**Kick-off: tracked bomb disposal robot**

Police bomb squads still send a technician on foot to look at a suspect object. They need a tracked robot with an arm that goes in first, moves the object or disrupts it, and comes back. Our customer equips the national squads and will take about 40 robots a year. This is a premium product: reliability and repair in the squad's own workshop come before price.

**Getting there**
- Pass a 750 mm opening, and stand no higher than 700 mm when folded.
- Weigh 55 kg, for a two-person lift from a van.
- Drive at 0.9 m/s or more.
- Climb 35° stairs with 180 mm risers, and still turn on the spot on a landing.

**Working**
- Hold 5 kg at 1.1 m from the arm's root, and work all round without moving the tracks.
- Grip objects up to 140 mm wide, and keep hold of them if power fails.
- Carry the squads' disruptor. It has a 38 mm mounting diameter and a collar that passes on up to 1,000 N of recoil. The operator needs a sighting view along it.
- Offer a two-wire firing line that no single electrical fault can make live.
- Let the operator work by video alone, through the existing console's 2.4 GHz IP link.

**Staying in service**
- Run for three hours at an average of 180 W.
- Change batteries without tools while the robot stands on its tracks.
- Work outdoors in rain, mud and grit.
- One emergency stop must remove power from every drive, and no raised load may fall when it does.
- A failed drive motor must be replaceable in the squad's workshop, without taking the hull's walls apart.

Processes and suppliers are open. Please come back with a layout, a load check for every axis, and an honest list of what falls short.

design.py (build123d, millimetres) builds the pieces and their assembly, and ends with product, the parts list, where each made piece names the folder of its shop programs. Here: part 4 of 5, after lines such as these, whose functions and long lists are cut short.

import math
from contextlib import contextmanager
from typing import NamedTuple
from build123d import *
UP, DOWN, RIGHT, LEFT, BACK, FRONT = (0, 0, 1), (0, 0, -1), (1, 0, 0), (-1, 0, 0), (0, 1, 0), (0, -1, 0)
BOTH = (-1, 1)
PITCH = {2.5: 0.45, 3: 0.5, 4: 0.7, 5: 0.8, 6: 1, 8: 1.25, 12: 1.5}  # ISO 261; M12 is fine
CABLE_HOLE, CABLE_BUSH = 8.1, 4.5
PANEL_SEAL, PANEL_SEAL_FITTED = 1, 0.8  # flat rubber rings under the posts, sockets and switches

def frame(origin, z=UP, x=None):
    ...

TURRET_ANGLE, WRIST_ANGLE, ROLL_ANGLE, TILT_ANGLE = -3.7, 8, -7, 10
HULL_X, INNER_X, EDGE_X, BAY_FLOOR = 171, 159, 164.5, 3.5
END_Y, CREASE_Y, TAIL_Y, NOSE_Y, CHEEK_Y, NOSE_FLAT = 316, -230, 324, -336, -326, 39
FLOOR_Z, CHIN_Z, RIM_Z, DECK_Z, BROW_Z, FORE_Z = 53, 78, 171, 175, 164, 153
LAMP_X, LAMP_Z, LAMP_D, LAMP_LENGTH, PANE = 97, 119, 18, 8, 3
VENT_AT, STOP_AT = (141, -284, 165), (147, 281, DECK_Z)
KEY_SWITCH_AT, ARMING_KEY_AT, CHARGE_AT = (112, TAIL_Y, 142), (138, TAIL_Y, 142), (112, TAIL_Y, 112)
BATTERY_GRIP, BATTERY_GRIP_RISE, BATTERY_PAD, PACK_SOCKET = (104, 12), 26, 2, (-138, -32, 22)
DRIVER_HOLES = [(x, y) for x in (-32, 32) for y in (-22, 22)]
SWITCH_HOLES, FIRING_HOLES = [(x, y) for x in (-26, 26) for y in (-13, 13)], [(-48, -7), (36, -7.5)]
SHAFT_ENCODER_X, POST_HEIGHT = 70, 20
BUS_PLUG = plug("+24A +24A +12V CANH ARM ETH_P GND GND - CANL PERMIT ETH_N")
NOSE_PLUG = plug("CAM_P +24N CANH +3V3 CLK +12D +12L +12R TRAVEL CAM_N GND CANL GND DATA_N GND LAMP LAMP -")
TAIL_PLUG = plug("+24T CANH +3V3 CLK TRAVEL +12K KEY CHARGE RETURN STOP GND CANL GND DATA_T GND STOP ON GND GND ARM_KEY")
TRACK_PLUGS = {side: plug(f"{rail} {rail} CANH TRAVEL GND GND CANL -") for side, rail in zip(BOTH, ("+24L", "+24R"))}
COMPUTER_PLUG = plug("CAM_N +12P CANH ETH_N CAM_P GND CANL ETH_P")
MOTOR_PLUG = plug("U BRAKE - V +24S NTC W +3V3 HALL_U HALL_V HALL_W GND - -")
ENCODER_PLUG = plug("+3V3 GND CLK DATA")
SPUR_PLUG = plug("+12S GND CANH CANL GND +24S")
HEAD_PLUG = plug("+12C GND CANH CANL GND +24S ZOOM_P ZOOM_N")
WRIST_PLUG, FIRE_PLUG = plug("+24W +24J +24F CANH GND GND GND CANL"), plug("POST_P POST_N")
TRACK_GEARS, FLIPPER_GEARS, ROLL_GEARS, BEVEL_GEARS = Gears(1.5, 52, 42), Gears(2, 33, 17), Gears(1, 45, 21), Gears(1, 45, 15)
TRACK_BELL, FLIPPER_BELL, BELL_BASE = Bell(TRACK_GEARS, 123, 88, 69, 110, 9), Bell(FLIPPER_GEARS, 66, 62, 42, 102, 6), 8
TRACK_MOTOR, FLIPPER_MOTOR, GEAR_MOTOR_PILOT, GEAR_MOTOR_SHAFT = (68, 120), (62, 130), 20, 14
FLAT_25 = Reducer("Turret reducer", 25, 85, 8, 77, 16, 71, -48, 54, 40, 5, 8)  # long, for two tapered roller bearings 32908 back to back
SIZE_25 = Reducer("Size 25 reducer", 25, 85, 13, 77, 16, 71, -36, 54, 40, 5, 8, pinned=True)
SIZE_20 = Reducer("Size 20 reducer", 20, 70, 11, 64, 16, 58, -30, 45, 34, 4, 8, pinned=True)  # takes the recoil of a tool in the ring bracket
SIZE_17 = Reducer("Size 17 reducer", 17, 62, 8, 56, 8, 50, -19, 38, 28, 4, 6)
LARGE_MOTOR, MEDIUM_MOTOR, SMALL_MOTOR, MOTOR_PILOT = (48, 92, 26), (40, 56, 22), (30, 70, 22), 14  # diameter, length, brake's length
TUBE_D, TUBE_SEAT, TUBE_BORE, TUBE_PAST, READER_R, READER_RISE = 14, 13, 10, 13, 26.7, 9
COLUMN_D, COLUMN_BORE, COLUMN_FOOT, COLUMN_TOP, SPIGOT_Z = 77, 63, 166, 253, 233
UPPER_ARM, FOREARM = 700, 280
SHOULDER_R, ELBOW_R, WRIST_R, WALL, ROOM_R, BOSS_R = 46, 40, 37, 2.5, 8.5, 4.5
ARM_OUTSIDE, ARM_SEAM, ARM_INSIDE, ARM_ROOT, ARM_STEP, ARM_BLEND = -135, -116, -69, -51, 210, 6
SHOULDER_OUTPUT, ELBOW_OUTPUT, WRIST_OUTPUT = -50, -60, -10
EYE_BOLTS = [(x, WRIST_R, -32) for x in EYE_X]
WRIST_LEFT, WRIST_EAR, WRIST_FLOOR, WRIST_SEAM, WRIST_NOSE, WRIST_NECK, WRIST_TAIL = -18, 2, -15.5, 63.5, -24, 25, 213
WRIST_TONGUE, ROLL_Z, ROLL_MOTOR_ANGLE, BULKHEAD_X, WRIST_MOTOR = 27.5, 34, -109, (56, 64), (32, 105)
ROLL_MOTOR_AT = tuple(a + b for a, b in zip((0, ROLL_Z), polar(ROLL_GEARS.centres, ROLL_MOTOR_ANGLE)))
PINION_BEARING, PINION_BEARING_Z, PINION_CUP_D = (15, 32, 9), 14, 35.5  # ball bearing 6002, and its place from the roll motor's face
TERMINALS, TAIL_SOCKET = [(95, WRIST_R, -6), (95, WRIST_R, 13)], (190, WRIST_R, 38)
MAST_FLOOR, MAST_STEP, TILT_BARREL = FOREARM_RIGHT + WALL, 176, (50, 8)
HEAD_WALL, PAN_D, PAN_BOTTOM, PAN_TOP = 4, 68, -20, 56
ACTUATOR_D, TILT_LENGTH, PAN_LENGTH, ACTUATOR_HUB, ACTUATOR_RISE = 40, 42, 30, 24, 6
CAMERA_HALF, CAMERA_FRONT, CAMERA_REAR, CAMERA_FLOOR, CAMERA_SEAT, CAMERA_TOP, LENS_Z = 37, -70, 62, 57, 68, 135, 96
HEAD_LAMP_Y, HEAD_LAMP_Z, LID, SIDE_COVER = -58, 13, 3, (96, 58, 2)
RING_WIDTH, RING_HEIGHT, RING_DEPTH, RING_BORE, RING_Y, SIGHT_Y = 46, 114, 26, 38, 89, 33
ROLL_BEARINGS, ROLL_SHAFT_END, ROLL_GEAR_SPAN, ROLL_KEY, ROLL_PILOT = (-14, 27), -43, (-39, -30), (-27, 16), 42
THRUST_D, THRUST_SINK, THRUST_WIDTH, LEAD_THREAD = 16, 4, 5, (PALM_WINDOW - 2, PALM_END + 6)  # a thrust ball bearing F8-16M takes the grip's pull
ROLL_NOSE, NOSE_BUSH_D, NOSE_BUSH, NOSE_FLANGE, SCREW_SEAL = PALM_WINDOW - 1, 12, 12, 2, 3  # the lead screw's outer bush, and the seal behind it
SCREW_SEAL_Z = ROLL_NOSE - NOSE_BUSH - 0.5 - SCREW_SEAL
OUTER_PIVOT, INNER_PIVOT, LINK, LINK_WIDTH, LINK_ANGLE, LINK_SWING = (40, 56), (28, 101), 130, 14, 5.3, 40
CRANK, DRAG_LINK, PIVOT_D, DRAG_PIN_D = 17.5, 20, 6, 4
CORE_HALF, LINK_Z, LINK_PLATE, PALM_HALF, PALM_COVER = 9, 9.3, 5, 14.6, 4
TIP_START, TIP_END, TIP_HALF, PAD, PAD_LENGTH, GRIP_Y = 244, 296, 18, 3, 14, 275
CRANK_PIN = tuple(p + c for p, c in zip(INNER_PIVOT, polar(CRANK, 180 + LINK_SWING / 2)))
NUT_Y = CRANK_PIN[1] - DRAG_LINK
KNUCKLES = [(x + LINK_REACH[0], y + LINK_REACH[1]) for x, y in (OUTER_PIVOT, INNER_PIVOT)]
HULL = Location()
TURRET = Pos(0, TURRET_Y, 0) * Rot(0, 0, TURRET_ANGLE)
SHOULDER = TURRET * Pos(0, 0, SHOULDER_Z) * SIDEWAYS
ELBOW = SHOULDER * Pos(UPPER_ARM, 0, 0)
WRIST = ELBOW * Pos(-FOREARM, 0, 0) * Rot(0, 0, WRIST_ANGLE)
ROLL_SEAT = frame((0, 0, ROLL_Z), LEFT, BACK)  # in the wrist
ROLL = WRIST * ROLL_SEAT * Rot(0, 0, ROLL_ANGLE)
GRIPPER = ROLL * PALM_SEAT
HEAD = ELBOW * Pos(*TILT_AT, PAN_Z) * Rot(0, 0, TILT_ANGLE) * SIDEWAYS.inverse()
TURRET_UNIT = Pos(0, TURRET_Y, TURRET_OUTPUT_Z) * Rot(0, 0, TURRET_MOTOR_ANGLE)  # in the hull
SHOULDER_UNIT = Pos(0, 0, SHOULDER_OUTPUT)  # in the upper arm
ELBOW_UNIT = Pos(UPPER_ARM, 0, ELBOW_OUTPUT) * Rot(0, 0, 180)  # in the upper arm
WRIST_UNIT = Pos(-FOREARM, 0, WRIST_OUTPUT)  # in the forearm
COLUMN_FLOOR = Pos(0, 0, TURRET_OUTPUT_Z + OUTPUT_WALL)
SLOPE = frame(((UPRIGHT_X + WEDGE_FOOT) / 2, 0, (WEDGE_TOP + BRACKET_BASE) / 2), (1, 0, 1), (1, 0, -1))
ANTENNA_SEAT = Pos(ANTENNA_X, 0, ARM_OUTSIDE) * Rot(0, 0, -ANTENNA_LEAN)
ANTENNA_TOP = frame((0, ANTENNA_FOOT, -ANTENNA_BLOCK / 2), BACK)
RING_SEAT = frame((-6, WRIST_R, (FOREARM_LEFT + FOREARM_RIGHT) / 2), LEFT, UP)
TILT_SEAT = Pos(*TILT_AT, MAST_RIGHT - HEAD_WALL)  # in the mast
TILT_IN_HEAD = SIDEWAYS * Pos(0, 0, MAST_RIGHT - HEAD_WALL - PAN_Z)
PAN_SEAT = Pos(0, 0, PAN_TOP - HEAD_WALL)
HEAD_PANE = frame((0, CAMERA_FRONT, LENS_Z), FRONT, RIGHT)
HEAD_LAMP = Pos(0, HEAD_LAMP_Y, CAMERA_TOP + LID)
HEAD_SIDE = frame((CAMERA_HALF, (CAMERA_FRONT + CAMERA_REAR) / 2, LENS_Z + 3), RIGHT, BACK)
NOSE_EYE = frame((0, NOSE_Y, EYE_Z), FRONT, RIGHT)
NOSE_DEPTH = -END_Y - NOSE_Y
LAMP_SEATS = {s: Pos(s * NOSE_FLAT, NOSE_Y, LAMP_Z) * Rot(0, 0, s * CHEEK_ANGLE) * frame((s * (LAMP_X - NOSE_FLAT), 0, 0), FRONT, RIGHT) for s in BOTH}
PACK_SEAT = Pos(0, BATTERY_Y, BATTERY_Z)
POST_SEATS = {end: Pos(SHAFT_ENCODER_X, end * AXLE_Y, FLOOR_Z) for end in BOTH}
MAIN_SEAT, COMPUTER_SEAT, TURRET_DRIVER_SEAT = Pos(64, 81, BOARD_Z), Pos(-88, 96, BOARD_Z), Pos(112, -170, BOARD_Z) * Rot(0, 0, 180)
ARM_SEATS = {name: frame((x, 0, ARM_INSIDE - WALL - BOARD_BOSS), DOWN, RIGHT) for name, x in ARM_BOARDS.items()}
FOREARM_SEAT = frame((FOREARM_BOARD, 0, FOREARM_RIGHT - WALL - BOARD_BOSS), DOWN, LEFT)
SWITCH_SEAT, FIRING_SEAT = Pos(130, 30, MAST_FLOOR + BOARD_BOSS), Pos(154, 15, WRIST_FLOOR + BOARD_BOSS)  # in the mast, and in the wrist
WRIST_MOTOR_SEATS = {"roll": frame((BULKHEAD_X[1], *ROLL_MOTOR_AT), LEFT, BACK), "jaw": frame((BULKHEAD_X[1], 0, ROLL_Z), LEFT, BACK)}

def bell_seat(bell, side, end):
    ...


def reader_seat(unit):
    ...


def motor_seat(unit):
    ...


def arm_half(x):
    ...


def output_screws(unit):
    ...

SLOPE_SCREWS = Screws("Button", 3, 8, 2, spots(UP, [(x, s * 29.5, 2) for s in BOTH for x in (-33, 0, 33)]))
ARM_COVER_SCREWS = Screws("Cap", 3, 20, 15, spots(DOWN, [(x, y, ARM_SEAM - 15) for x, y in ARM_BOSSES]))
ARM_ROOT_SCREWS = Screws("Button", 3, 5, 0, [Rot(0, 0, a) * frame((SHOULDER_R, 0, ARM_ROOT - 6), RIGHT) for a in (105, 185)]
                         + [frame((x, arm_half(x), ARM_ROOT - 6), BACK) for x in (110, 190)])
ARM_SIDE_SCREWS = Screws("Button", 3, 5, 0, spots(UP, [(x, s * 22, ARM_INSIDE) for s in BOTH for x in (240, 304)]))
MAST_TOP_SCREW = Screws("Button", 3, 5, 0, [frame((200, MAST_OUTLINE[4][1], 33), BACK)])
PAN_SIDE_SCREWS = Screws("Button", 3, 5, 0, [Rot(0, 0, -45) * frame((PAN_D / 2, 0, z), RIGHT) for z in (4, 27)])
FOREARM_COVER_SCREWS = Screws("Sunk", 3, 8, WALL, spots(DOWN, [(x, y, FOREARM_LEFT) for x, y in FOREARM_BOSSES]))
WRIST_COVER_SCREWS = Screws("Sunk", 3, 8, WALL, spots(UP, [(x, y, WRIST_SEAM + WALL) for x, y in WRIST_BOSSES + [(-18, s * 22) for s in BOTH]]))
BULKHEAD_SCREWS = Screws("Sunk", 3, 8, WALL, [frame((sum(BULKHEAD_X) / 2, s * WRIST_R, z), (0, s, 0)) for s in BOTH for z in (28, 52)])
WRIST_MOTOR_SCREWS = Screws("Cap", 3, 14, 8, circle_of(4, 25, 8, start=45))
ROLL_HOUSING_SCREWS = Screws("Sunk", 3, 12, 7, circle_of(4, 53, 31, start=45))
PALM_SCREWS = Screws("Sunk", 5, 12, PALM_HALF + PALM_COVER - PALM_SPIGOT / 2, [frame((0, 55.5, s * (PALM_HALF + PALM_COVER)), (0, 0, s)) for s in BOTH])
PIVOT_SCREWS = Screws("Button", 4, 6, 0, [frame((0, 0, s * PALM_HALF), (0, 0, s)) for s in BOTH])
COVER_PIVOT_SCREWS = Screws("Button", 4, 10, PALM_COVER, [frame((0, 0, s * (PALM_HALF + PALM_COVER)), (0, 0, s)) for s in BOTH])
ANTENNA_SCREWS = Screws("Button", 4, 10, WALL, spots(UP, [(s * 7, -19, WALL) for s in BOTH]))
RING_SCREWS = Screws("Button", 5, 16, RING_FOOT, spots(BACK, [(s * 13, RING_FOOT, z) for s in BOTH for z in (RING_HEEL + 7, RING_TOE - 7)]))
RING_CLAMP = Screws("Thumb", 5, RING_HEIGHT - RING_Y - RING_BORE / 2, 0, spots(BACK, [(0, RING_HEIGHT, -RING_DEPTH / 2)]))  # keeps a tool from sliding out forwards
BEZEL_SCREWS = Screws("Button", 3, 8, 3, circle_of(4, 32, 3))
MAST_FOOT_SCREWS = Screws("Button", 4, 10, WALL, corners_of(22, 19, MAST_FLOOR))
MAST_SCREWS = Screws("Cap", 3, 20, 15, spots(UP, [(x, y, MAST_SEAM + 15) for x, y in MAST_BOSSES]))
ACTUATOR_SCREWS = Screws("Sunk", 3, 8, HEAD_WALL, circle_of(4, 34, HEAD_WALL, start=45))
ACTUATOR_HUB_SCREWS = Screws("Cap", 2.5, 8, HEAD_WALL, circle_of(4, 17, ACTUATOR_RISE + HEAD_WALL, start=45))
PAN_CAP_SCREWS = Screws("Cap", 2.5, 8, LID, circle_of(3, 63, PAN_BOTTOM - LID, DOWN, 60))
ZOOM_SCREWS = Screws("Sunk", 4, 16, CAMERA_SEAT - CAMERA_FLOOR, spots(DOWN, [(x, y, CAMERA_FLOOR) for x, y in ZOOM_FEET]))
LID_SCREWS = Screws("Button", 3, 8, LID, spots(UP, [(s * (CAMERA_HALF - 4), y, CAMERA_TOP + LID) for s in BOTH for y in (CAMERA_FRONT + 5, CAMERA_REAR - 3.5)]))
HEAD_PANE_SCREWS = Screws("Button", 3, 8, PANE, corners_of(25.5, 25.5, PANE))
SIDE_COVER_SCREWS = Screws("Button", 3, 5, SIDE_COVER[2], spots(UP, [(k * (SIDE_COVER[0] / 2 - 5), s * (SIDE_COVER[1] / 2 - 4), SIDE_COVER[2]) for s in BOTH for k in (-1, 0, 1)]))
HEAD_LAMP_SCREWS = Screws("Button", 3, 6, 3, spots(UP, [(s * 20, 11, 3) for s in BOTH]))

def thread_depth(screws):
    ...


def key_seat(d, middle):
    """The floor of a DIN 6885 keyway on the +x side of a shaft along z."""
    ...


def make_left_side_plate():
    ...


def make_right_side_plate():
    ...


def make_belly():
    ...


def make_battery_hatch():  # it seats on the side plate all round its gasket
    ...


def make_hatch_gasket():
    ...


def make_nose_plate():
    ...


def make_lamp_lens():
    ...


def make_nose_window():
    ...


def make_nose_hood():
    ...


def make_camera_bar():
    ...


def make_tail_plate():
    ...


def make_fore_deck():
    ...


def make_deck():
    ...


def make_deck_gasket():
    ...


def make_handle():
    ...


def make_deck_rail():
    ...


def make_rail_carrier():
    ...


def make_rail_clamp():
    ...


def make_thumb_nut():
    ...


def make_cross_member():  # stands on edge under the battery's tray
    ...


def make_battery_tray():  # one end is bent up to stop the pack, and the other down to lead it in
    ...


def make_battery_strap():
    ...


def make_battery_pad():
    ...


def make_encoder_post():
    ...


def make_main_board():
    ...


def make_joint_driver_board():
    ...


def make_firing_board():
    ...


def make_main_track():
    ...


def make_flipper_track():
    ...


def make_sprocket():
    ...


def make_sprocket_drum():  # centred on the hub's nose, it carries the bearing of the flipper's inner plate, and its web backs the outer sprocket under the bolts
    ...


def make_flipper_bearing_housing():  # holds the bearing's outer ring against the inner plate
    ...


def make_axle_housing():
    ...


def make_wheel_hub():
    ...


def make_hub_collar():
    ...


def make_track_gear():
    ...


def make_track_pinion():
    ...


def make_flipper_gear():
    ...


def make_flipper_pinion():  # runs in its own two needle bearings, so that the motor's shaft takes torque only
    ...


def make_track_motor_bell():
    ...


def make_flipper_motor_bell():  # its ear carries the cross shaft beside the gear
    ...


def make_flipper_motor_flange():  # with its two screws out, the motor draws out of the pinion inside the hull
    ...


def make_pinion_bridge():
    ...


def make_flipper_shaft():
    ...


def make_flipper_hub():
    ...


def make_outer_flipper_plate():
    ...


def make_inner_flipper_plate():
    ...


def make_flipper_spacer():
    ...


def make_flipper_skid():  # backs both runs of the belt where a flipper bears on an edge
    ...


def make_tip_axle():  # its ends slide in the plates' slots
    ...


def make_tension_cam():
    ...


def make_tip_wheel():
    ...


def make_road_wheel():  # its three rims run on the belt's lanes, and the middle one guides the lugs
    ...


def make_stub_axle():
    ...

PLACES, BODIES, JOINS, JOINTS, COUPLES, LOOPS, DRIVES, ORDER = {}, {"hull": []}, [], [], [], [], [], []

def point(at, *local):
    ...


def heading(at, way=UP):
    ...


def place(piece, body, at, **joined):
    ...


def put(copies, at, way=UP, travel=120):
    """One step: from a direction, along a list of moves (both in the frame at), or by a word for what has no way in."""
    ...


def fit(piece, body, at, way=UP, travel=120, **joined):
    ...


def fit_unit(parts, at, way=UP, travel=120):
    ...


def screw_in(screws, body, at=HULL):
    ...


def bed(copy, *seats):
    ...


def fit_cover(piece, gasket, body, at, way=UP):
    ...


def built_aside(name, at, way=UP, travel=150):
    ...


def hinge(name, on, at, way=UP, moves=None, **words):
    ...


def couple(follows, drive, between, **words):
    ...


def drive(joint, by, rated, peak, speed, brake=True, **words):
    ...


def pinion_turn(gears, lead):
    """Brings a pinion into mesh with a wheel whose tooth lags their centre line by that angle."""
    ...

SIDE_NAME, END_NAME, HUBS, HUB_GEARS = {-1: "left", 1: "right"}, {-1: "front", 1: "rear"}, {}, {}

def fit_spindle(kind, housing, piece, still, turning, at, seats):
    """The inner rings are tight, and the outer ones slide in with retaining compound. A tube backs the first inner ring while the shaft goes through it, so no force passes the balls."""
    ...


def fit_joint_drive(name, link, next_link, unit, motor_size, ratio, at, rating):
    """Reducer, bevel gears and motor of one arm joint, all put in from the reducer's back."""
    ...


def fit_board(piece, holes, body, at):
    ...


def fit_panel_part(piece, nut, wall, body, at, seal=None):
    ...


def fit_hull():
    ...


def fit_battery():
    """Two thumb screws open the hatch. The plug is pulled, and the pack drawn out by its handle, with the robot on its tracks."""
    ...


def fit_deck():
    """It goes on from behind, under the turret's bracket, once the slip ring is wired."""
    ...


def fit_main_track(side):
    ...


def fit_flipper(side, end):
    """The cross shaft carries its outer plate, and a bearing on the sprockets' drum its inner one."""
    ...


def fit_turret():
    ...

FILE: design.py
def fit_links():
    """Each joint has its whole range once the arm is raised; the controller keeps the links clear of the hull, and the antenna off level ground (shoulder to 175)."""
    hinge("shoulder", "turret", SHOULDER * SHOULDER_UNIT * Pos(0, 0, -6), moves="upper arm", range=[-2, 218])
    hinge("elbow", "upper arm", SHOULDER * ELBOW_UNIT * Pos(0, 0, -6), DOWN, "forearm", range=[-3, 337])
    hinge("wrist", "forearm", ELBOW * WRIST_UNIT * Pos(0, 0, -6), DOWN, range=[WRIST_ANGLE - 120, WRIST_ANGLE + 120])
    with built_aside("upper arm", SHOULDER, DOWN):
        fit("Upper arm", "upper arm", SHOULDER)
        for screws in (ARM_ROOT_SCREWS, ARM_SIDE_SCREWS):
            screw_in(screws, "upper arm", SHOULDER)
        fit_joint_drive("shoulder", "upper arm", "turret", SIZE_25, "Large", 160, SHOULDER * SHOULDER_UNIT, (140, 229, 15))
        fit_joint_drive("elbow", "upper arm", "forearm", SIZE_20, "Medium", 160, SHOULDER * ELBOW_UNIT, (49, 92, 20))
        for name, seat in ARM_SEATS.items():
            fit_board("Radio" if name == "radio" else "Joint driver board", DRIVER_HOLES, "upper arm", SHOULDER * seat)
        fit_tie_mounts("upper arm", "upper arm", heading(SHOULDER, DOWN))
    screw_in(output_screws(SIZE_25), "turret", SHOULDER * SHOULDER_UNIT)
    with built_aside("forearm", ELBOW, [(0, 0, 18), (0, 160, 0)]):
        arm = fit("Forearm", "forearm", ELBOW)
        fit_joint_drive("wrist", "forearm", "wrist", SIZE_17, "Small", 100, ELBOW * WRIST_UNIT, (16, 37, 30))
        fit_board("Joint driver board", DRIVER_HOLES, "forearm", ELBOW * FOREARM_SEAT)
        fit("Wrist dust ring", "forearm", WRIST, glue=arm)
        fit("Cable bush", "forearm", ELBOW * RING_SEAT * frame((0, -10, -16), BACK), glue=arm)
        for at in EYE_BOLTS:
            fit("Eye bolt", "forearm", ELBOW * frame(at, BACK, UP))
        fit_tie_mounts("forearm", "forearm", heading(ELBOW, DOWN))
        fit_wrist()
        fit_gripper()
        fit_elbow_brackets()
        fit_cover("Forearm cover", "Forearm gasket", "forearm", ELBOW, DOWN)
        screw_in(FOREARM_COVER_SCREWS, "forearm", ELBOW)
    screw_in(output_screws(SIZE_20), "forearm", SHOULDER * ELBOW_UNIT)


def fit_wrist():
    with built_aside("wrist housing", WRIST):
        fit("Wrist housing", "wrist", WRIST)
        for piece, at in zip(("Red terminal", "Black terminal"), TERMINALS):
            fit_panel_part(piece, "Thin nut M6", WALL, "wrist", WRIST * frame(at, BACK, RIGHT), "Post seal")
        fit_panel_part("Accessory socket", "Panel nut M12", WALL, "wrist", WRIST * frame(TAIL_SOCKET, BACK, RIGHT), "Socket seal")
        fit_board("Firing board", FIRING_HOLES, "wrist", WRIST * FIRING_SEAT)
    screw_in(output_screws(SIZE_17), "wrist", WRIST * Pos(0, 0, WRIST_OUTPUT))
    fit_tie_mounts("wrist", "wrist", heading(WRIST))
    seat = WRIST * ROLL_SEAT
    with built_aside("roll spindle", seat):
        bed(housing := fit("Roll housing", "wrist", seat), "Wrist housing-1")
        shaft = fit_spindle("Roll", housing, "Roll shaft", "wrist", "gripper", ROLL, ROLL_BEARINGS)
        floor = ROLL * frame((0, 0, ROLL_SHAFT_END + THRUST_SINK), DOWN)
        fit("Lead screw bush", "gripper", floor, press=shaft)
        fit_unit([("Thrust bearing housing washer", "gripper"), ("Thrust bearing shaft washer", "jaw screw")], floor)
        screw = fit("Lead screw", "jaw screw", seat, DOWN, 200)
        fit("Lead screw seal", "gripper", ROLL * Pos(0, 0, SCREW_SEAL_Z), press=shaft)  # over a thin sleeve on the thread
        fit("Lead screw outer bush", "gripper", ROLL * Pos(0, 0, ROLL_NOSE), press=shaft)
        fit("Thin nut M8", "jaw screw", seat * Pos(0, 0, ROLL_NOSE + NOSE_FLANGE + 0.05), glue=screw)  # run up until it just turns freely, and locked there
        fit("Roll shim", "gripper", ROLL * Pos(0, 0, ROLL_BEARINGS[0] - 2), DOWN)
        fit("Parallel key 6x16", "gripper", ROLL * key_seat(25, ROLL_KEY[0]))
    screw_in(ROLL_HOUSING_SCREWS, "wrist", seat)
    from_the_side = [(50, 0, 0), (0, 0, 100)]
    put([gear := place("Roll gear", "gripper", ROLL)], WRIST, from_the_side)
    put([place("Circlip 25", "gripper", ROLL * Pos(0, 0, ROLL_GEAR_SPAN[0] - 1.25))], WRIST, from_the_side)
    roll_seat, jaw_seat = (WRIST * at for at in WRIST_MOTOR_SEATS.values())
    lead = math.degrees(math.atan2(ROLL_Z - ROLL_MOTOR_AT[1], ROLL_MOTOR_AT[0]))
    turn = lead + pinion_turn(ROLL_GEARS, lead - ROLL_ANGLE)
    with built_aside("wrist motors", WRIST, [(26, 0, 0), (0, 0, 120)]):
        bulkhead = fit("Wrist bulkhead", "wrist", WRIST)
        roll_motor = fit_unit([("Roll gear motor", "wrist"), ("Roll gear motor shaft", "roll pinion", turn)], roll_seat, DOWN)
        jaw_motor = fit_unit([("Jaw gear motor", "wrist"), ("Jaw gear motor shaft", "jaw screw")], jaw_seat, DOWN)
        screw_in(WRIST_MOTOR_SCREWS.at(roll_seat, jaw_seat), "wrist")
        with built_aside("roll pinion with bearing", roll_seat):  # the motor's shaft centres the outer ring while its retaining compound cures
            pinion = fit("Roll pinion", "roll pinion", roll_seat * Rot(0, 0, turn))
            outer, inner = fit_unit([("Pinion bearing outer ring", "wrist"), ("Pinion bearing inner ring", "roll pinion")], roll_seat * Pos(0, 0, PINION_BEARING_Z), DOWN)
        JOINS.extend([[outer, bulkhead, "glue"], [inner, pinion, "press"]])
    screw_in(BULKHEAD_SCREWS, "wrist", WRIST)
    stroke = 2 * CRANK * math.sin(math.radians(LINK_SWING / 2))
    hinge("roll", "wrist", ROLL * Pos(0, 0, 10), moves="gripper")
    hinge("roll pinion", "wrist", roll_seat)
    hinge("jaws", "wrist", jaw_seat, DOWN, "jaw screw", range=[0, round(360 * stroke / PITCH[8], -1)])
    couple("roll pinion", "roll", [pinion, gear], ratio=-ROLL_GEARS.wheel / ROLL_GEARS.pinion)
    couple("jaw nut", "jaws", ["Lead nut-1", screw], ratio=PITCH[8] / 360)
    drive("roll", roll_motor, 8, 12, 60)
    drive("jaws", jaw_motor, 2.6, 4, 650, False, **{"with": "roll"})


def fit_gripper():
    JOINTS.append({"name": "jaw nut", "type": "slide", "on": "gripper", "moves": "jaw nut", "at": point(GRIPPER, 0, NUT_Y), "axis": heading(GRIPPER, BACK), "range": [0, 12]})
    with built_aside("gripper", GRIPPER, BACK):
        palm = fit("Palm", "gripper", GRIPPER)
        with built_aside("lead nut", GRIPPER):
            nut = fit("Lead nut", "jaw nut", GRIPPER * Pos(0, NUT_Y))
            for side, name in SIDE_NAME.items():
                eye = GRIPPER * Pos(side * CRANK_PIN[0], NUT_Y) * Rot(0, 0, 90)
                link = fit("Drag link", f"{name} drag link", eye, RIGHT)
                fit("Dowel pin 4x28", "jaw nut", eye * Pos(0, 0, -14), press=nut)
                fit("Dowel pin 4x28", f"{name} drag link", eye * Pos(DRAG_LINK, 0, -14), press=link)
                hinge(f"{name} drag link", "jaw nut", eye, range=[-10, 10])
                LOOPS.append({"between": [f"{name} drag link", f"{name} inner link"], "at": point(eye, DRAG_LINK, 0), "axis": heading(eye)})
        for side, name in SIDE_NAME.items():
            hand, finger_body = GRIPPER * Rot(0, 90 - 90 * side, 0), f"{name} finger"
            pivots = [hand * Pos(*at) * Rot(0, 0, 90 - LINK_ANGLE) for at in (OUTER_PIVOT, INNER_PIVOT)]
            links = [("Outer gripper link", f"{name} outer link", pivots[0]), ("Inner gripper link", f"{name} inner link", pivots[1])]
            for piece, body, pivot in links:
                fit("Pivot pin", "gripper", pivot, press=palm)
                fit(piece, body, pivot * Pos(0, 0, -LINK_Z - LINK_PLATE / 2), DOWN)
                hinge(body, "gripper", pivot, DOWN, range=[-1, LINK_SWING + 1])
            with built_aside(finger_body, hand):
                finger = fit("Gripper finger", finger_body, hand)
                for at in KNUCKLES:
                    fit("Pivot pin", finger_body, hand * Pos(*at), press=finger)
                for s in BOTH:
                    fit("Finger pad", finger_body, hand * frame((PAD, GRIP_Y + s * PAD_LENGTH, 0), LEFT, BACK), glue=finger)
            for piece, body, pivot in links:
                fit(piece, body, pivot * Pos(0, 0, LINK_Z + LINK_PLATE / 2))
            screw_in(PIVOT_SCREWS, "gripper", pivots[0])
            screw_in(PIVOT_SCREWS.at(*[Pos(*at) for at in KNUCKLES]), finger_body, hand)
            hinge(finger_body, f"{name} inner link", hand * Pos(*KNUCKLES[1]), range=[-1, LINK_SWING + 1])
            LOOPS.append({"between": [finger_body, f"{name} outer link"], "at": point(hand, *KNUCKLES[0]), "axis": heading(hand)})
        for turn in (0, 180):
            fit("Palm cover", "gripper", GRIPPER * Rot(0, turn, 0))
        screw_in(COVER_PIVOT_SCREWS.at(*[Pos(s * INNER_PIVOT[0], INNER_PIVOT[1]) for s in BOTH]), "gripper", GRIPPER)
    screw_in(PALM_SCREWS, "gripper", GRIPPER)


def fit_elbow_brackets():
    with built_aside("ring bracket", ELBOW, BACK):
        seat = ELBOW * RING_SEAT
        bed(bracket := fit("Ring bracket", "forearm", seat), "Forearm-1")
        bed(fit("Sighting camera", "forearm", seat * Pos(0, SIGHT_Y)), bracket)
        fit("Sight bezel", "forearm", seat * Pos(0, SIGHT_Y))
        screw_in(BEZEL_SCREWS, "forearm", seat * Pos(0, SIGHT_Y))
        for spot in RING_CLAMP.at(seat).places:
            fit("Ring thumb screw", "forearm", spot, UP, 20)
    screw_in(RING_SCREWS, "forearm", seat)
    bed(fit("Mast base", "forearm", ELBOW), "Forearm-1")
    screw_in(MAST_FOOT_SCREWS, "forearm", ELBOW)
    fit_board("Ethernet switch", SWITCH_HOLES, "forearm", ELBOW * SWITCH_SEAT)
    fit_tie_mounts("mast", "forearm", heading(ELBOW))


def fit_camera_head():
    with built_aside("mast shell", ELBOW):
        fit("Mast gasket", "forearm", ELBOW, DOWN, glue=fit("Mast shell", "forearm", ELBOW))
        tilt = fit_unit([("Tilt actuator", "forearm"), ("Tilt actuator hub", "tilt", TILT_ANGLE)], ELBOW * TILT_SEAT, DOWN)
        bed(tilt[0], "Mast shell-1")
        screw_in(ACTUATOR_SCREWS, "forearm", ELBOW * TILT_SEAT)
    for screws in (MAST_SCREWS, MAST_TOP_SCREW):
        screw_in(screws, "forearm", ELBOW)
    housing = fit("Pan housing", "tilt", HEAD, RIGHT)
    screw_in(ACTUATOR_HUB_SCREWS, "tilt", HEAD * TILT_IN_HEAD)
    fit("Cable bush", "tilt", HEAD * TILT_IN_HEAD * Pos(0, 0, ACTUATOR_RISE), glue=housing)
    fit("Hole plug", "tilt", HEAD * frame((PAN_D / 2, 0, 0), RIGHT), snap=housing)
    pan = fit_unit([("Pan actuator", "tilt"), ("Pan actuator hub", "pan")], HEAD * PAN_SEAT, DOWN)
    bed(pan[0], housing)
    screw_in(ACTUATOR_SCREWS, "tilt", HEAD * PAN_SEAT)
    bed(fit("Pan cap", "tilt", HEAD, DOWN), housing)
    for screws in (PAN_CAP_SCREWS, PAN_SIDE_SCREWS):
        screw_in(screws, "tilt", HEAD)
    case = fit("Camera housing", "pan", HEAD)
    fit("Cable bush", "pan", HEAD * PAN_SEAT * Pos(0, 0, ACTUATOR_RISE), glue=case)
    screw_in(ACTUATOR_HUB_SCREWS, "pan", HEAD * PAN_SEAT)
    fit("Zoom camera", "pan", HEAD)
    screw_in(ZOOM_SCREWS, "pan", HEAD)
    bed(fit("Camera window", "pan", HEAD * HEAD_PANE), case)
    screw_in(HEAD_PANE_SCREWS, "pan", HEAD * HEAD_PANE)
    bed(fit("Camera side cover", "pan", HEAD * HEAD_SIDE), case)
    screw_in(SIDE_COVER_SCREWS, "pan", HEAD * HEAD_SIDE)
    with built_aside("camera lid", HEAD):
        lid = fit("Camera lid", "pan", HEAD)
        fit("Camera gasket", "pan", HEAD, DOWN, glue=lid)
        bed(lamp := fit("Head lamp housing", "pan", HEAD * HEAD_LAMP), lid)
        for z, seat in ((CABLE_BUSH - LID, lamp), (-LID - 0.2, lid)):
            fit("Cable bush", "pan", HEAD * HEAD_LAMP * Pos(0, 16, z), DOWN, glue=seat)
        screw_in(HEAD_LAMP_SCREWS, "pan", HEAD * HEAD_LAMP)
        fit("Lamp", "pan", HEAD * HEAD_LAMP * frame((0, 1, HEAD_LAMP_Z), FRONT), glue=lamp)
    screw_in(LID_SCREWS, "pan", HEAD)
    # The 220 degrees lie where the head pans clear of the mast: it tilts back over the mast's end, and looks down with the pan turned about.
    hinge("tilt", "forearm", ELBOW * TILT_SEAT * Pos(0, 0, -5), range=[-200 - TILT_ANGLE, 20 - TILT_ANGLE])
    hinge("pan", "tilt", HEAD * PAN_SEAT * Pos(0, 0, -5))
    drive("tilt", tilt, 1.5, 3, 60)
    drive("pan", pan, 1.5, 3, 60, False)


def fit_covers():
    fit_cover("Shoulder cover", "Shoulder gasket", "turret", TURRET * SLOPE)
    screw_in(SLOPE_SCREWS, "turret", TURRET * SLOPE)
    fit_cover("Wrist cover", "Wrist gasket", "wrist", WRIST)
    screw_in(WRIST_COVER_SCREWS, "wrist", WRIST)
    with built_aside("upper arm cover", SHOULDER, DOWN):
        seat = SHOULDER * ANTENNA_SEAT
        cover = fit("Upper arm cover", "upper arm", SHOULDER)
        fit("Upper arm gasket", "upper arm", SHOULDER, glue=cover)
        bed(fit("Antenna block", "upper arm", seat, DOWN), cover)
        screw_in(ANTENNA_SCREWS, "upper arm", seat)
        JOINS.append([*fit_unit([("Antenna base", "upper arm"), ("Antenna", "upper arm")], seat * ANTENNA_TOP), "glue"])
    screw_in(ARM_COVER_SCREWS, "upper arm", SHOULDER)


def copies(piece, part):
    return [at * part for at in PLACES[piece]]


# ================================================================ Wiring
def on_arm_wall(x, side):
    return SHOULDER * frame((x, side * (arm_half(x) - WALL), ARM_SEAM + 8.5), (0, -side, 0), RIGHT)


def on_belly(x, y, along):
    return frame((x, y, FLOOR_Z), UP, along)


def in_side_bay(y, z):
    return frame((HULL_X - BAY_FLOOR, y, z), LEFT, BACK)


TIE_MOUNTS = {  # the piece that each sticks to, and its place, with x along the bundle
    "hull": {"feed 1": ("Right side plate", in_side_bay(-15, 125)), "feed 2": ("Right side plate", in_side_bay(-85, 125)),
             "nose 1": ("Right side plate", in_side_bay(-5, 90)), "nose 2": ("Right side plate", in_side_bay(-120, 90)),
             "slip ring": ("Fore deck", frame((30, CREASE_Y + 14, FORE_Z + 8), BACK, RIGHT)),
             "turret encoder": ("Fore deck", frame((105, CREASE_Y + 14, FORE_Z + 8), BACK, RIGHT)), "tail 3": ("Tail plate", frame((80, END_Y + 5, 112), FRONT, UP))},
    "nose": {"left lamp": ("Nose plate", frame((-66, -END_Y, 98), BACK, LEFT))},
    "belly": {"nose 3": ("Belly", on_belly(118, -226, LEFT)), "nose 4": ("Belly", on_belly(30, -268, FRONT)),
              "battery": ("Belly", on_belly(-95, 46, LEFT)), "tail 1": ("Belly", on_belly(100, 190, BACK)), "tail 2": ("Belly", on_belly(92, 275, BACK))},
    "upper arm": {"shoulder bus": ("Upper arm", on_arm_wall(115, -1)), "shoulder encoder": ("Upper arm", on_arm_wall(115, 1)),
                  "arm bus": ("Upper arm", on_arm_wall(375, -1)), "elbow encoder 2": ("Upper arm", on_arm_wall(505, -1)),
                  "elbow bus": ("Upper arm", on_arm_wall(585, 1)), "elbow encoder": ("Upper arm", on_arm_wall(585, -1)),
                  "elbow motor": ("Upper arm", SHOULDER * frame((520, 12, ARM_INSIDE - WALL), DOWN, RIGHT))},
    "forearm": {"cameras": ("Forearm", ELBOW * frame((-66, WALL - WRIST_R, -52), BACK, RIGHT)), "forearm bus": ("Forearm", ELBOW * frame((-56, WRIST_R - WALL, -42), FRONT, RIGHT)),
                "wrist bus": ("Forearm", ELBOW * frame((-183, WALL - WRIST_R, -55), BACK, RIGHT)), "wrist encoder": ("Forearm", ELBOW * frame((-183, WRIST_R - WALL, -50), FRONT, RIGHT))},
    "wrist": {"wrist 1": ("Wrist housing", WRIST * Pos(46, 20, WRIST_FLOOR)), "wrist 2": ("Wrist housing", WRIST * frame((WRIST_TAIL - WALL, 17, 20), LEFT, BACK))},
    "mast": {"mast 1": ("Mast base", ELBOW * Pos(45, 12, MAST_FLOOR)), "switch leads": ("Mast base", ELBOW * Pos(66, 32, MAST_FLOOR)),
             "mast 2": ("Mast base", ELBOW * Pos(180, 28, MAST_FLOOR))},
}
JOINT_UNITS = {"turret": (FLAT_25, TURRET_UNIT, "Small joint motor-1", SMALL_MOTOR), "shoulder": (SIZE_25, SHOULDER * SHOULDER_UNIT, "Large joint motor-1", LARGE_MOTOR),
               "elbow": (SIZE_20, SHOULDER * ELBOW_UNIT, "Medium joint motor-1", MEDIUM_MOTOR), "wrist": (SIZE_17, ELBOW * WRIST_UNIT, "Small joint motor-2", SMALL_MOTOR)}
TIES, THREADED, FLEX = {}, {"fitted_in_place": True}, "PTFE flex"
BUS_WITHOUT_ETHERNET, BUS_ETHERNET = [None if net in ("ETH_P", "ETH_N") else net for net in BUS_PLUG], (6, 12)
PAIRS, PAIR_D = ("CAN", "ETH", "CAM", "SIGHT", "ZOOM"), 1.4
COLOURS = {"GND": "black", **{f"+12{branch}": "orange" for branch in "VSCDLRKP"}, "ARM": "pink", "PERMIT": "grey", "TRAVEL": "pink", "+3V3": "violet", "CANH": "yellow", "CANL": "green", "CLK": "grey",
           **{f"{link}_{core}": colour for link in ("ETH", "CAM", "SIGHT", "ZOOM") for core, colour in (("P", "white"), ("N", "blue"))},
           "U": "brown", "V": "blue", "W": "white", "HALL_U": "yellow", "HALL_V": "green", "HALL_W": "grey", "NTC": "pink", "BRAKE": "orange"}


def fit_tie_mounts(where, body, open_side):
    for name, (piece, at) in TIE_MOUNTS[where].items():
        put([mount := place("Tie mount", body, at, glue=f"{piece}-1")], HULL, [heading(at, (0, 0, 10 if where == "hull" else 3)), [130 * v for v in open_side]])
        TIES[name] = {"tie": mount, "at": point(at, 0, 0, 6.5), "along": heading(at, RIGHT)}


def main_socket(ref):
    return {"board": "Main board-1", "ref": ref, "keyed": "by its number of pins, or a marked sleeve"}


def driver_socket(joint, ref, **words):
    return {"board": f"Joint driver board-{1 + list(JOINT_UNITS).index(joint)}", "ref": ref, "keyed": "like plugs carry the same nets", **words}


def firing_socket(ref):
    return {"board": "Firing board-1", "ref": ref}


def unit_end(copy, by, on, at, out, row=None, **words):
    return {"on": copy, "by": by, "at": point(on, *at), "out": heading(on, out), **({"row": heading(on, row)} if row else {}), **words}


def switch_port(by, x, **words):
    return unit_end("Ethernet switch-1", by, ELBOW * SWITCH_SEAT, (x, 0, 8), UP, BACK, **words)


def led(on, *points):
    return [point(on, *at) for at in points]


def wires(start, nets, end, awg, amps, pins=None, first=1, kind="PTFE"):
    """From those pins of the start to the pins of the end in turn. Supplies take the given size, signals a fine one."""
    found = []
    for k, pin in enumerate(pins or range(1, len(nets) + 1), first):
        if net := nets[pin - 1]:
            signal = net.startswith((*PAIRS, "CLK", "DATA", "HALL", "NTC", "ARM", "PERMIT", "TRAVEL", "+3V3"))
            colour = COLOURS.get(net.split(">")[0], "red" if net[0] == "+" or net in ("BAT", "POST_P") else "brown")
            found.append([net, f"{start}.{pin}", f"{end}.{k}", f"AWG{max(awg, 26) if signal else awg} {kind} {colour}", 0.05 if signal else min(amps, 1.6) if net == "+12V" else amps])
    return found


def twisted_pairs(cores):
    """Each CAN and Ethernet link is one cable: two fine-stranded, thin-walled cores with a lay of 15, for 100 ohms, untwisted by no more than that at a plug."""
    cables = {}
    for net, start, end, wire, amps in cores:
        (start, start_pin), (end, end_pin), (*_, colour) = start.split("."), end.split("."), wire.split()
        cable = cables.setdefault((net[:3], start, end), {"kind": f"2xAWG28 {FLEX} twisted pair", "d": PAIR_D, "from": start, "to": end, "cores": []})
        cable["cores"].append([net, start_pin, end_pin, colour, amps])
    return list(cables.values())


def harness(name, after, ends, runs, *wire_lists, cover="twisted", cables=()):
    holds = {stop: TIES[stop] for run in runs for stop in run if isinstance(stop, str) and stop in TIES}
    paired, single = ([wire for wire in sum(wire_lists, []) if wire[0].startswith(PAIRS) == wanted] for wanted in (True, False))
    return {"name": name, "after": after, "ends": ends, "holds": holds, "runs": [{"via": run, "cover": cover} if cover else run for run in runs],
            "wires": single, "cables": [*cables, *twisted_pairs(paired)]}


def hull_harnesses():
    last, encoder = TIES["tail 3"]["tie"], (28, 0.05)
    track = lambda side, k: unit_end(f"Track gear motor-{k}", "Mini-Fit 2x4", bell_seat(TRACK_BELL, side, 1), (TRACK_MOTOR[0] / 2 + 4, 0, TRACK_BELL.face - TRACK_MOTOR[1] + 11), RIGHT, UP, keyed="a marked sleeve")
    flipper = lambda end, k: unit_end(f"Flipper gear motor-{k}", "Micro-Fit 2x3", bell_seat(FLIPPER_BELL, -1, end), (0, 0, FLIPPER_BELL.face - FLIPPER_MOTOR[1] - 4), DOWN, RIGHT)
    reader = lambda end, k: unit_end(f"Shaft encoder reader-{k}", "lead", POST_SEATS[end], (0, -16 * end, POST_HEIGHT + 2), (0, -end, 0))
    lamp = lambda side, k: unit_end(f"Lamp-{k}", "JST GH 2", LAMP_SEATS[side], (0, 0, -PANE - LAMP_LENGTH), DOWN, RIGHT)
    return [
        # The plug lies right behind the hatch, and is laid aside toward the tail while the pack slides.
        harness("Battery", last, {"board": main_socket("J1") | {"out": list(LEFT)}, "pack": unit_end("Battery-1", "XT90", PACK_SEAT, PACK_SOCKET, BACK, UP, after="Battery-1")},
                [["board", 54, "battery", 170, [-135, 20, 85], "pack"]], [[net, f"board.{k}", f"pack.{k}", f"8 mm2 silicone {colour}", 45] for k, net, colour in ((1, "GND", "black"), (2, "BAT", "red"))], cover=None),
        harness("Left track", last, {"board": main_socket("J2"), "motor": track(-1, 1)}, [["board", 150, "motor"]], wires("board", TRACK_PLUGS[-1], "motor", 16, 7)),
        harness("Right track", last, {"board": main_socket("J3"), "motor": track(1, 2)}, [["board", 150, "motor"]], wires("board", TRACK_PLUGS[1], "motor", 16, 7)),
        harness("Computer", last, {"board": main_socket("J7"), "unit": unit_end("Video computer-1", "Micro-Fit 2x4", COMPUTER_SEAT, (30, -15, 26), UP, BACK)},
                [["board", 105, "unit"]], wires("board", COMPUTER_PLUG, "unit", 24, 0.7)),
        harness("Nose", last, {"board": main_socket("J4"), "motor": flipper(-1, 1), "encoder": reader(-1, 1), "left": lamp(-1, 1), "right": lamp(1, 2),
                               "camera": unit_end("Drive camera-1", "JST GH 4", NOSE_EYE, (0, 0, -NOSE_DEPTH), DOWN, RIGHT)},
                [["board", 85, "nose 1", 128, "nose 2", 140, [153.5, -170, 86], [148, -212, 68], "nose 3", 120, [50, -232, 59], "nose 4", 95, [14, -294, 90], "camera"],
                 ["nose 3", 70, "motor"], ["nose 3", 65, "encoder"], ["nose 4", 115, [60, -298, 90], "right"], ["nose 4", 120, [0, -298, 80], "left lamp", 50, "left"]],
                wires("board", NOSE_PLUG, "motor", 20, 3.5, (2, 11, 3, 12, 9)), wires("board", NOSE_PLUG, "encoder", *encoder, (4, 13, 5, 14)),
                wires("board", NOSE_PLUG, "camera", 26, 0.15, (6, 15, 1, 10)), wires("board", NOSE_PLUG, "left", 26, 0.2, (7, 16)), wires("board", NOSE_PLUG, "right", 26, 0.2, (8, 17))),
        harness("Tail", last, {"board": main_socket("J5"), "motor": flipper(1, 2), "encoder": reader(1, 2),
                               "key": unit_end("Key switch-1", "solder", frame(KEY_SWITCH_AT, BACK), (0, 0, PANEL_SEAL_FITTED - 22), DOWN, RIGHT),
                               "arming": unit_end("Key switch-2", "solder", frame(ARMING_KEY_AT, BACK), (0, 0, PANEL_SEAL_FITTED - 22), DOWN, RIGHT),
                               "charge": unit_end("Charge socket-1", "solder", frame(CHARGE_AT, BACK), (0, 0, PANEL_SEAL_FITTED - 16), DOWN, RIGHT),
                               "stop": unit_end("Emergency stop button-1", "JST PH 4", Pos(*STOP_AT), (-7.5, 0, PANEL_SEAL_FITTED - 19), LEFT, BACK)},
                [["board", 95, [110, 146, 88], [103, 164, 62], "tail 1", 90, "tail 2", 80, [84, 308, 86], "tail 3", 90, [98, 298, 150], "motor"], ["tail 1", 70, "encoder"],
                 ["tail 3", 70, [96, 296, 150], "key"], ["tail 3", 100, [96, 300, 158], [122, 292, 150], "arming"], ["tail 2", 75, [104, 290, 88], "charge"], ["tail 3", 140, [84, 300, 160], [95, 270, 160], "stop"]],
                wires("board", TAIL_PLUG, "motor", 20, 3.5, (1, 11, 2, 12, 5)), wires("board", TAIL_PLUG, "encoder", *encoder, (3, 13, 4, 14)), wires("board", TAIL_PLUG, "stop", 24, 0.2, (6, 16, 9, 19)),
                wires("board", TAIL_PLUG, "key", 22, 2, (7, 17)), wires("board", TAIL_PLUG, "arming", 26, 0.05, (10, 20, 15)), wires("board", TAIL_PLUG, "charge", 20, 4, (8, 18))),
        harness("Arm feed", last, {"board": main_socket("J6"), "driver": driver_socket("turret", "J1")},
                [["board", 105, "feed 1", 78, "feed 2", 112, "driver"]], wires("board", BUS_PLUG, "driver", 20, 4.8)),
        harness("Slip ring, fixed side", "@shoulder bracket", {"driver": driver_socket("turret", "J2", **THREADED), "input": driver_socket("turret", "J4", **THREADED),
                                                "ring": unit_end("Slip ring rotor-1", "lead", TURRET, (0, 0, SPIGOT_Z - 13), DOWN)},
                [["ring", 200, *led(TURRET, (0, 0, 134), (0, 14, 119), (0, 34, 129)), [6, -208, 154], "slip ring", 125, "driver"], ["slip ring", 80, "turret encoder", 135, "input"]],
                wires("driver", BUS_PLUG, "ring", 20, 4.8), wires("input", ENCODER_PLUG, "ring", *encoder, first=len(BUS_PLUG) + 1)),
    ]

def joint_harnesses(joint, after, motor_run, encoder_run=None):
    """A joint motor's lead, with its brake and Hall sensors, and the lead of the encoder on the joint's output."""
    k, (unit, on, motor, (d, length, _)) = 1 + list(JOINT_UNITS).index(joint), JOINT_UNITS[joint]
    side = -1 if joint in ("turret", "elbow", "wrist") else 1
    ends = {"driver": driver_socket(joint, "J3"), "motor": unit_end(motor, "lead", on * motor_seat(unit), (0, side * (d / 2 - 1), -8 - length) if "Small" not in motor else (0, side * d / 2, 6 - length), (0, side * 0.5, -0.866))}
    found = [harness(f"{joint.capitalize()} motor", after, ends, [["motor", *motor_run, "driver"]], wires("driver", MOTOR_PLUG, "motor", 22, 3.7))]
    for wire in found[0]["wires"]:
        if wire[0] in ("BRAKE", "+24S", "GND"):
            wire[-1] = 0.3
    if encoder_run:
        ends = {"driver": driver_socket(joint, "J4"), "reader": unit_end(f"Joint encoder reader-{k}", "lead", on * reader_seat(unit), (READER_R, 7, 11), BACK)}
        found.append(harness(f"{joint.capitalize()} encoder", after, ends, [["reader", *encoder_run, "driver"]], wires("driver", ENCODER_PLUG, "reader", 28, 0.05)))
    return found


def arm_harnesses():
    """Each bus is tied down with its joint at mid-travel, so that it twists by half the range each way."""
    radio = lambda by, x, y: unit_end("Radio-1", by, SHOULDER * ARM_SEATS["radio"], (x, y, 16), UP, BACK)
    upper, fore = TIES["elbow motor"]["tie"], TIES["wrist encoder"]["tie"]
    wrist_motor = lambda name: unit_end(f"{name.capitalize()} gear motor-1", "Micro-Fit 2x3", WRIST * WRIST_MOTOR_SEATS[name], (0, 0, -WRIST_MOTOR[1]), DOWN, RIGHT, after="@wrist motors")
    panel = lambda copy, at, depth: unit_end(copy, "solder", WRIST * Pos(*at), (0, PANEL_SEAL_FITTED - depth, 0), FRONT, RIGHT)
    can = [None] * 4 + ["CANH", "CANL"]
    radio_port = lambda k: [net and f"{net}>PORT{k}{net[3:]}" for net in BUS_PLUG]
    TIES["forearm bus"]["after"] = fore  # before the forearm is shut
    return [
        *joint_harnesses("turret", TIES["tail 3"]["tie"], [95]),
        *joint_harnesses("shoulder", upper, [140], [115, "shoulder encoder", 150]),
        *joint_harnesses("elbow", upper, [80, "elbow motor", 100], [115, "elbow encoder", 90, "elbow encoder 2", 125, *led(SHOULDER, (455, 12, -118))]),
        *joint_harnesses("wrist", fore, [95], [100, "wrist encoder", 130, *led(ELBOW, (-125, 15, -58), (-95, -5, -55))]),
        harness("Turret encoder", "@shoulder bracket", {"reader": unit_end("Joint encoder reader-1", "lead", TURRET * COLUMN_FLOOR, (20, 0, TUBE_PAST), UP),
                                                        "ring": unit_end("Slip ring-1", "solder", TURRET, (7, 0, SPIGOT_Z + 26), UP, BACK)},
                [["reader", 95, *led(TURRET, (20, 0, 262), (14, 0, 275)), "ring"]], wires("reader", ENCODER_PLUG, "ring", 28, 0.05)),
        harness("Shoulder bus", "@upper arm", {"driver": driver_socket("shoulder", "J1", **THREADED), "ring": unit_end("Slip ring-1", "lead", TURRET, (-3, 0, SPIGOT_Z + 26), UP)},
                [["ring", 275, *led(SHOULDER, (0, 0, -35), (0, 0, -105), (16, -10, -121), (52, -28, -119)), "shoulder bus", 140, *led(SHOULDER, (200, -15, -118)), "driver"]],
                wires("driver", BUS_PLUG, "ring", 20, 4.8, kind=FLEX), cover="braid"),
        # The radio parts the Ethernet pair: one of its ports faces the computer, the other the switch in the mast.
        harness("Upper arm bus", upper, {"shoulder": driver_socket("shoulder", "J2"), "elbow": driver_socket("elbow", "J1"), "radio": radio("JST GH 4", -5, 8)},
                [["shoulder", 110, "arm bus", 65, "elbow"], ["arm bus", 60, "radio"]], wires("shoulder", BUS_WITHOUT_ETHERNET, "elbow", 20, 4),
                wires("shoulder", radio_port(1), "radio", 26, 0, BUS_ETHERNET), wires("elbow", radio_port(2), "radio", 26, 0, BUS_ETHERNET, 3)),
        harness("Radio", upper, {"driver": driver_socket("shoulder", "J5"), "radio": radio("JST GH 2", -20, -15)}, [["driver", 90, "radio"]], wires("driver", SPUR_PLUG, "radio", 26, 0.5, (1, 2))),
        # A loop of the coax lies in the cover, which stands a hand's width off while the plug is tightened.
        harness("Antenna", "@upper arm cover", {"radio": unit_end("Radio-1", "SMA", SHOULDER * ARM_SEATS["radio"], (27, 0, 9), RIGHT, after=upper),
                                                "antenna": unit_end("Antenna base-1", "lead", SHOULDER * ANTENNA_SEAT * ANTENNA_TOP, (0, 0, -12), DOWN)},
                [["radio", 250, *led(SHOULDER, (425, 22, -112), (470, 22, -125), (490, 0, -126), (470, -24, -126), (425, -26, -126)), *led(SHOULDER * ANTENNA_SEAT, (0, 0, 2)), "antenna"]],
                cover=None, cables=[{"kind": "RG178 coax", "d": 1.8, "from": "radio", "to": "antenna"}]),
        harness("Elbow bus", "@forearm", {"elbow": driver_socket("elbow", "J2", **THREADED), "wrist": driver_socket("wrist", "J1", after=fore), "switch": switch_port("JST GH 2", -16, **THREADED)},
                [["elbow", 135, *led(SHOULDER, (505, 18, -118)), "elbow bus", 290, *led(ELBOW, (-60, 27, -117), (-16, 10, -125), (0, 0, -110), (0, 0, -38), (-13, 0, -23), (-30, 5, -33)), "forearm bus", 62,
                  *led(ELBOW, (-80, 20, -52)), "wrist"], ["forearm bus", 150, *led(ELBOW, (-30, 10, -27), (-8, 17, -18)), "switch leads", 75, "switch"]],
                wires("elbow", BUS_WITHOUT_ETHERNET, "wrist", 22, 3, kind=FLEX), wires("elbow", BUS_PLUG, "switch", 26, 0, BUS_ETHERNET, kind=FLEX), cover="braid"),
        harness("Wrist bus", TIES["wrist 2"]["tie"], {"driver": driver_socket("wrist", "J2", **THREADED), "board": firing_socket("J1")},
                [["driver", 80, *led(ELBOW, (-135, -16, -60)), "wrist bus", 225, *led(ELBOW, (-235, -22, -58), (-270, -8, -61), (-FOREARM, 0, -48)), *led(WRIST, (0, 0, -3), (14, 8, 7)),
                  "wrist 1", 125, *led(WRIST, (80, 14, -6), (115, 18, 18)), "board"]], wires("driver", BUS_WITHOUT_ETHERNET, "board", 22, 1.8, kind=FLEX), cover="braid"),
        harness("Wrist motors", TIES["wrist 2"]["tie"], {"board": firing_socket("J2"), "roll": wrist_motor("roll"), "jaw": wrist_motor("jaw"), "socket": panel("Accessory socket-1", TAIL_SOCKET, 10)},
                [["board", 32, "wrist 2", 55, "roll"], ["wrist 2", 45, "jaw"], ["wrist 2", 36, "socket"]],
                wires("board", WRIST_PLUG, "roll", 22, 1, (1, 5, 4, 8)), wires("board", WRIST_PLUG, "jaw", 22, 2, (2, 6)), wires("board", WRIST_PLUG, "socket", 24, 0.5, (3, 7)),
                wires("roll", can, "jaw", 26, 0, (5, 6), 3), wires("jaw", can, "socket", 26, 0, (5, 6), 3), cover=None),
        harness("Firing posts", TIES["wrist 2"]["tie"], {"board": firing_socket("J3"), "red": panel("Red terminal-1", TERMINALS[0], 9), "black": panel("Black terminal-1", TERMINALS[1], 9)},
                [["board", 42, "red"], ["board", 36, "black"]], wires("board", FIRE_PLUG, "red", 22, 2.9, (1,)), wires("board", FIRE_PLUG, "black", 22, 2.9, (2,)), cover=None),
    ]


def camera_harnesses():
    hub = lambda axis, on: unit_end(f"{axis} actuator hub-1", "lead", on, (0, 0, ACTUATOR_RISE), UP)
    zoom = lambda by, x, z: unit_end("Zoom camera-1", by, HEAD, (x, 42, CAMERA_SEAT + z), BACK, UP, after="Zoom camera-1", **THREADED)
    return [
        harness("Sighting camera", TIES["mast 2"]["tie"], {"switch": switch_port("JST GH 4", -3, **THREADED), "camera": unit_end("Sighting camera-1", "lead", ELBOW * RING_SEAT, (0, SIGHT_Y - 6, -16), FRONT)},
                [["camera", 150, *led(ELBOW, (10, 24, -45), (12, 15, -28), (16, 13, -13)), "switch leads", 95, "switch"]], wires("switch", ["+12C", "GND", "SIGHT_P", "SIGHT_N"], "camera", 28, 0.15)),
        harness("Mast", TIES["mast 2"]["tie"], {"driver": driver_socket("wrist", "J5"), "switch": switch_port("JST GH 6", 12),
                                                "tilt": unit_end("Tilt actuator-1", "JST GH 8", ELBOW * TILT_SEAT, (0, 0, -TILT_LENGTH), DOWN, BACK)},
                [["driver", 55, "cameras", 145, *led(ELBOW, (-34, -8, -34), (-10, -14, -22), (8, -10, -8)), "mast 1", 150, *led(ELBOW, (100, 10, -5), (150, 8, -8)), "mast 2", 78, "tilt"], ["mast 2", 70, "switch"]],
                wires("driver", SPUR_PLUG, "switch", 26, 0.75, (1, 2)), wires("driver", SPUR_PLUG, "tilt", 26, 0.25, (3, 4, 5, 6), 3),
                wires("tilt", HEAD_PLUG, "switch", 26, 0.5, (1, 2, 7, 8), 3)),
        harness("Tilt to pan", "Pan actuator-1", {"hub": hub("Tilt", ELBOW * TILT_SEAT), "pan": unit_end("Pan actuator-1", "JST GH 8", HEAD * PAN_SEAT, (0, 0, -PAN_LENGTH), DOWN, BACK, **THREADED)},
                [["hub", 58, *led(HEAD, (-14, 0, -2)), "pan"]], wires("hub", HEAD_PLUG, "pan", 28, 0.5), cover="braid"),
        harness("Zoom camera", "Zoom camera-1", {"hub": hub("Pan", HEAD * PAN_SEAT), "camera": zoom("JST GH 6", 15, 30)},
                [["hub", 105, *led(HEAD * Pos(0, 0, CAMERA_SEAT), (10, 2, -3), (26, 12, -2), (29, 30, 20), (27, 50, 30)), "camera"]], wires("hub", HEAD_PLUG, "camera", 28, 0.5, (1, 2, 3, 4, 7, 8))),
        harness("Head lamp", "@camera lid", {"lamp": unit_end("Lamp-3", "lead", HEAD * HEAD_LAMP, (0, 1 + LAMP_LENGTH, HEAD_LAMP_Z), BACK), "camera": zoom("JST GH 2", -12, 42)},
                [["lamp", 155, *led(HEAD * Pos(0, 0, CAMERA_TOP), (0, -42, 2), (-15, -20, -8), (10, 15, -8), (-12, 48, -12)), "camera"]], wires("lamp", ["+12C", "LAMP"], "camera", 28, 0.2)),
    ]


# ================================================================ Materials and bought units
ALLOY, STRONG_ALLOY, SHEET, GEAR_STEEL = "aluminium 6061-T6", "aluminium 7075-T6", "aluminium 5052-H32", "case-hardening steel 16MnCr5"
SPONGE = "foam"  # closed-cell EPDM
# Motors, actuators, encoders, cameras and switches have the sizes and ratings of their class, not of one maker's type
TRACK_UNIT = "brushless planetary gear motor 68 mm, 24 V 300 W, 20 to 1, 17 N m at 150 rpm, with brake, encoder and CAN drive with a hard-wired enable for bridge and brake"
FLIPPER_UNIT = "brushless planetary gear motor 62 mm, 24 V 70 W, 400 to 1, 50 N m at 8 rpm, with slip clutch, brake, encoder and CAN drive with a hard-wired enable for bridge and brake"
LARGE_UNIT = "brushless servo motor 48 mm, 24 V 70 W, 0.45 N m at 1500 rpm, Hall sensors, with spring-applied brake 0.9 N m"
MEDIUM_UNIT = "brushless servo motor 40 mm, 24 V 45 W, 0.2 N m at 2100 rpm, Hall sensors, with spring-applied brake 0.3 N m"
SMALL_UNIT = "brushless servo motor 30 mm, 24 V 40 W, 0.12 N m at 3000 rpm, Hall sensors, with spring-applied brake 0.15 N m"
ROLL_UNIT = "brushless planetary gear motor 32 mm, 24 V 20 W, 150 to 1, 4 N m at 25 rpm, with brake, multi-turn absolute encoder and CAN drive"
JAW_UNIT = "brushless planetary gear motor 32 mm, 24 V 40 W, 50 to 1, 2.6 N m at 110 rpm, with multi-turn absolute encoder, CAN drive and bus terminator"
TILT_UNIT = "servo actuator 40 mm with planetary gearbox, spring-applied brake, absolute encoder and slip ring, CAN, 24 V, 1.5 N m"
PAN_UNIT = "servo actuator 40 mm with planetary gearbox, absolute encoder and slip ring, CAN, 24 V, 1.5 N m"
SLIP_RING_UNIT = "capsule slip ring 22 mm, 15 ways, 6 x 5 A and 9 x 2 A, with twisted pairs for CAN and for 100 Mbit/s"
# Stock hollow units are wider than the links. These have no case round the circular spline (85, 70 and 62 across in sizes 25, 20 and 17): it is screwed straight
# to the link, and a steel sleeve round the cup carries the bearing. The torque named is the limit for the mean load; for a life of 10,000 hours at 2000 rpm
# the shoulder's set is rated 87 N m
REDUCERS = {unit: f"strain wave reducer, {kind} size {unit.size}, {ratio} to 1, {torque} N m mean load, made to order as a sealed hollow unit with {bearing}"
            for unit, kind, ratio, torque, bearing in ((FLAT_25, "flat", 160, 75, "two tapered roller bearings for a tilting moment of 450 N m"), (SIZE_25, "high-torque", 160, 140, "crossed roller bearing"),
                                                       (SIZE_20, "high-torque", 160, 64, "crossed roller bearing"), (SIZE_17, "flat", 100, 27, "crossed roller bearing"))}


def made(folder, material=ALLOY, finish="black anodised", **words):
    return {"folder": folder, "material": material, "finish": finish, **words}


def thread(d, pitch, z0, z1, male=True):
    return [{"male": male, "d": d, "pitch": pitch, "from": [0, 0, z0], "to": [0, 0, z1]}]


def bought(name, finish, grams=None, screws=None, **words):
    if grams:
        words["grams"] = grams
    if screws:
        words["threads"] = [{"male": False, "d": screws.m, "pitch": PITCH[screws.m], "from": point(at, 0, 0, -screws.grip), "to": point(at, 0, 0, -screws.grip - thread_depth(screws))} for at in screws.places]
    return {"bought": name, "finish": finish, **words}


if __name__ == "__main__":
    fit_hull()
    fit_turret()
    fit_deck()
    for side in BOTH:
        fit_main_track(side)
        for end in BOTH:
            fit_flipper(side, end)
    fit_links()
    fit_camera_head()
    fit_covers()
    fit_battery()

    assembly = Compound(children=[
        *copies("Left side plate", make_left_side_plate()),  # Left side plate
        *copies("Right side plate", make_right_side_plate()),  # Right side plate
        *copies("Belly", make_belly()),  # Belly
        *copies("Battery hatch", make_battery_hatch()),  # Battery hatch
        *copies("Hatch gasket", make_hatch_gasket()),  # Hatch gasket
        *copies("Nose plate", make_nose_plate()),  # Nose plate
        *copies("Lamp lens", make_lamp_lens()),  # Lamp lens
        *copies("Nose window", make_nose_window()),  # Nose window
        *copies("Nose hood", make_nose_hood()),  # Nose hood
        *copies("Camera bar", make_camera_bar()),  # Camera bar
        *copies("Tail plate", make_tail_plate()),  # Tail plate
        *copies("Fore deck", make_fore_deck()),  # Fore deck
        *copies("Deck", make_deck()),  # Deck
        *copies("Deck gasket", make_deck_gasket()),  # Deck gasket
        *copies("Handle", make_handle()),  # Handle
        *copies("Deck rail", make_deck_rail()),  # Deck rail
        *copies("Rail carrier", make_rail_carrier()),  # Rail carrier
        *copies("Rail clamp", make_rail_clamp()),  # Rail clamp
        *copies("Thumb nut", make_thumb_nut()),  # Thumb nut
        *copies("Cross member", make_cross_member()),  # Cross member
        *copies("Battery tray", make_battery_tray()),  # Battery tray
        *copies("Battery strap", make_battery_strap()),  # Battery strap
        *copies("Battery pad", make_battery_pad()),  # Battery pad
        *copies("Encoder post", make_encoder_post()),  # Encoder post
        *copies("Main board", make_main_board()),  # Main board
        *copies("Joint driver board", make_joint_driver_board()),  # Joint driver board
        *copies("Firing board", make_firing_board()),  # Firing board
        *copies("Main track", make_main_track()),  # Main track
        *copies("Flipper track", make_flipper_track()),  # Flipper track
        *copies("Sprocket", make_sprocket()),  # Sprocket
        *copies("Sprocket drum", make_sprocket_drum()),  # Sprocket drum
        *copies("Axle housing", make_axle_housing()),  # Axle housing
        *copies("Wheel hub", make_wheel_hub()),  # Wheel hub
        *copies("Hub collar", make_hub_collar()),  # Hub collar
        *copies("Track gear", make_track_gear()),  # Track gear
        *copies("Track pinion", make_track_pinion()),  # Track pinion
        *copies("Flipper gear", make_flipper_gear()),  # Flipper gear
        *copies("Flipper pinion", make_flipper_pinion()),  # Flipper pinion
        *copies("Track motor bell", make_track_motor_bell()),  # Track motor bell
        *copies("Flipper motor bell", make_flipper_motor_bell()),  # Flipper motor bell
        *copies("Flipper motor flange", make_flipper_motor_flange()),  # Flipper motor flange
        *copies("Pinion bridge", make_pinion_bridge()),  # Pinion bridge
        *copies("Flipper shaft", make_flipper_shaft()),  # Flipper shaft
        *copies("Flipper hub", make_flipper_hub()),  # Flipper hub
        *copies("Outer flipper plate", make_outer_flipper_plate()),  # Outer flipper plate
        *copies("Inner flipper plate", make_inner_flipper_plate()),  # Inner flipper plate
        *copies("Flipper bearing housing", make_flipper_bearing_housing()),  # Flipper bearing housing
        *copies("Flipper spacer", make_flipper_spacer()),  # Flipper spacer
        *copies("Tip axle", make_tip_axle()),  # Tip axle
        *copies("Tension cam", make_tension_cam()),  # Tension cam
        *copies("Tip wheel", make_tip_wheel()),  # Tip wheel
        *copies("Flipper skid", make_flipper_skid()),  # Flipper skid
        *copies("Road wheel", make_road_wheel()),  # Road wheel
        *copies("Stub axle", make_stub_axle()),  # Stub axle
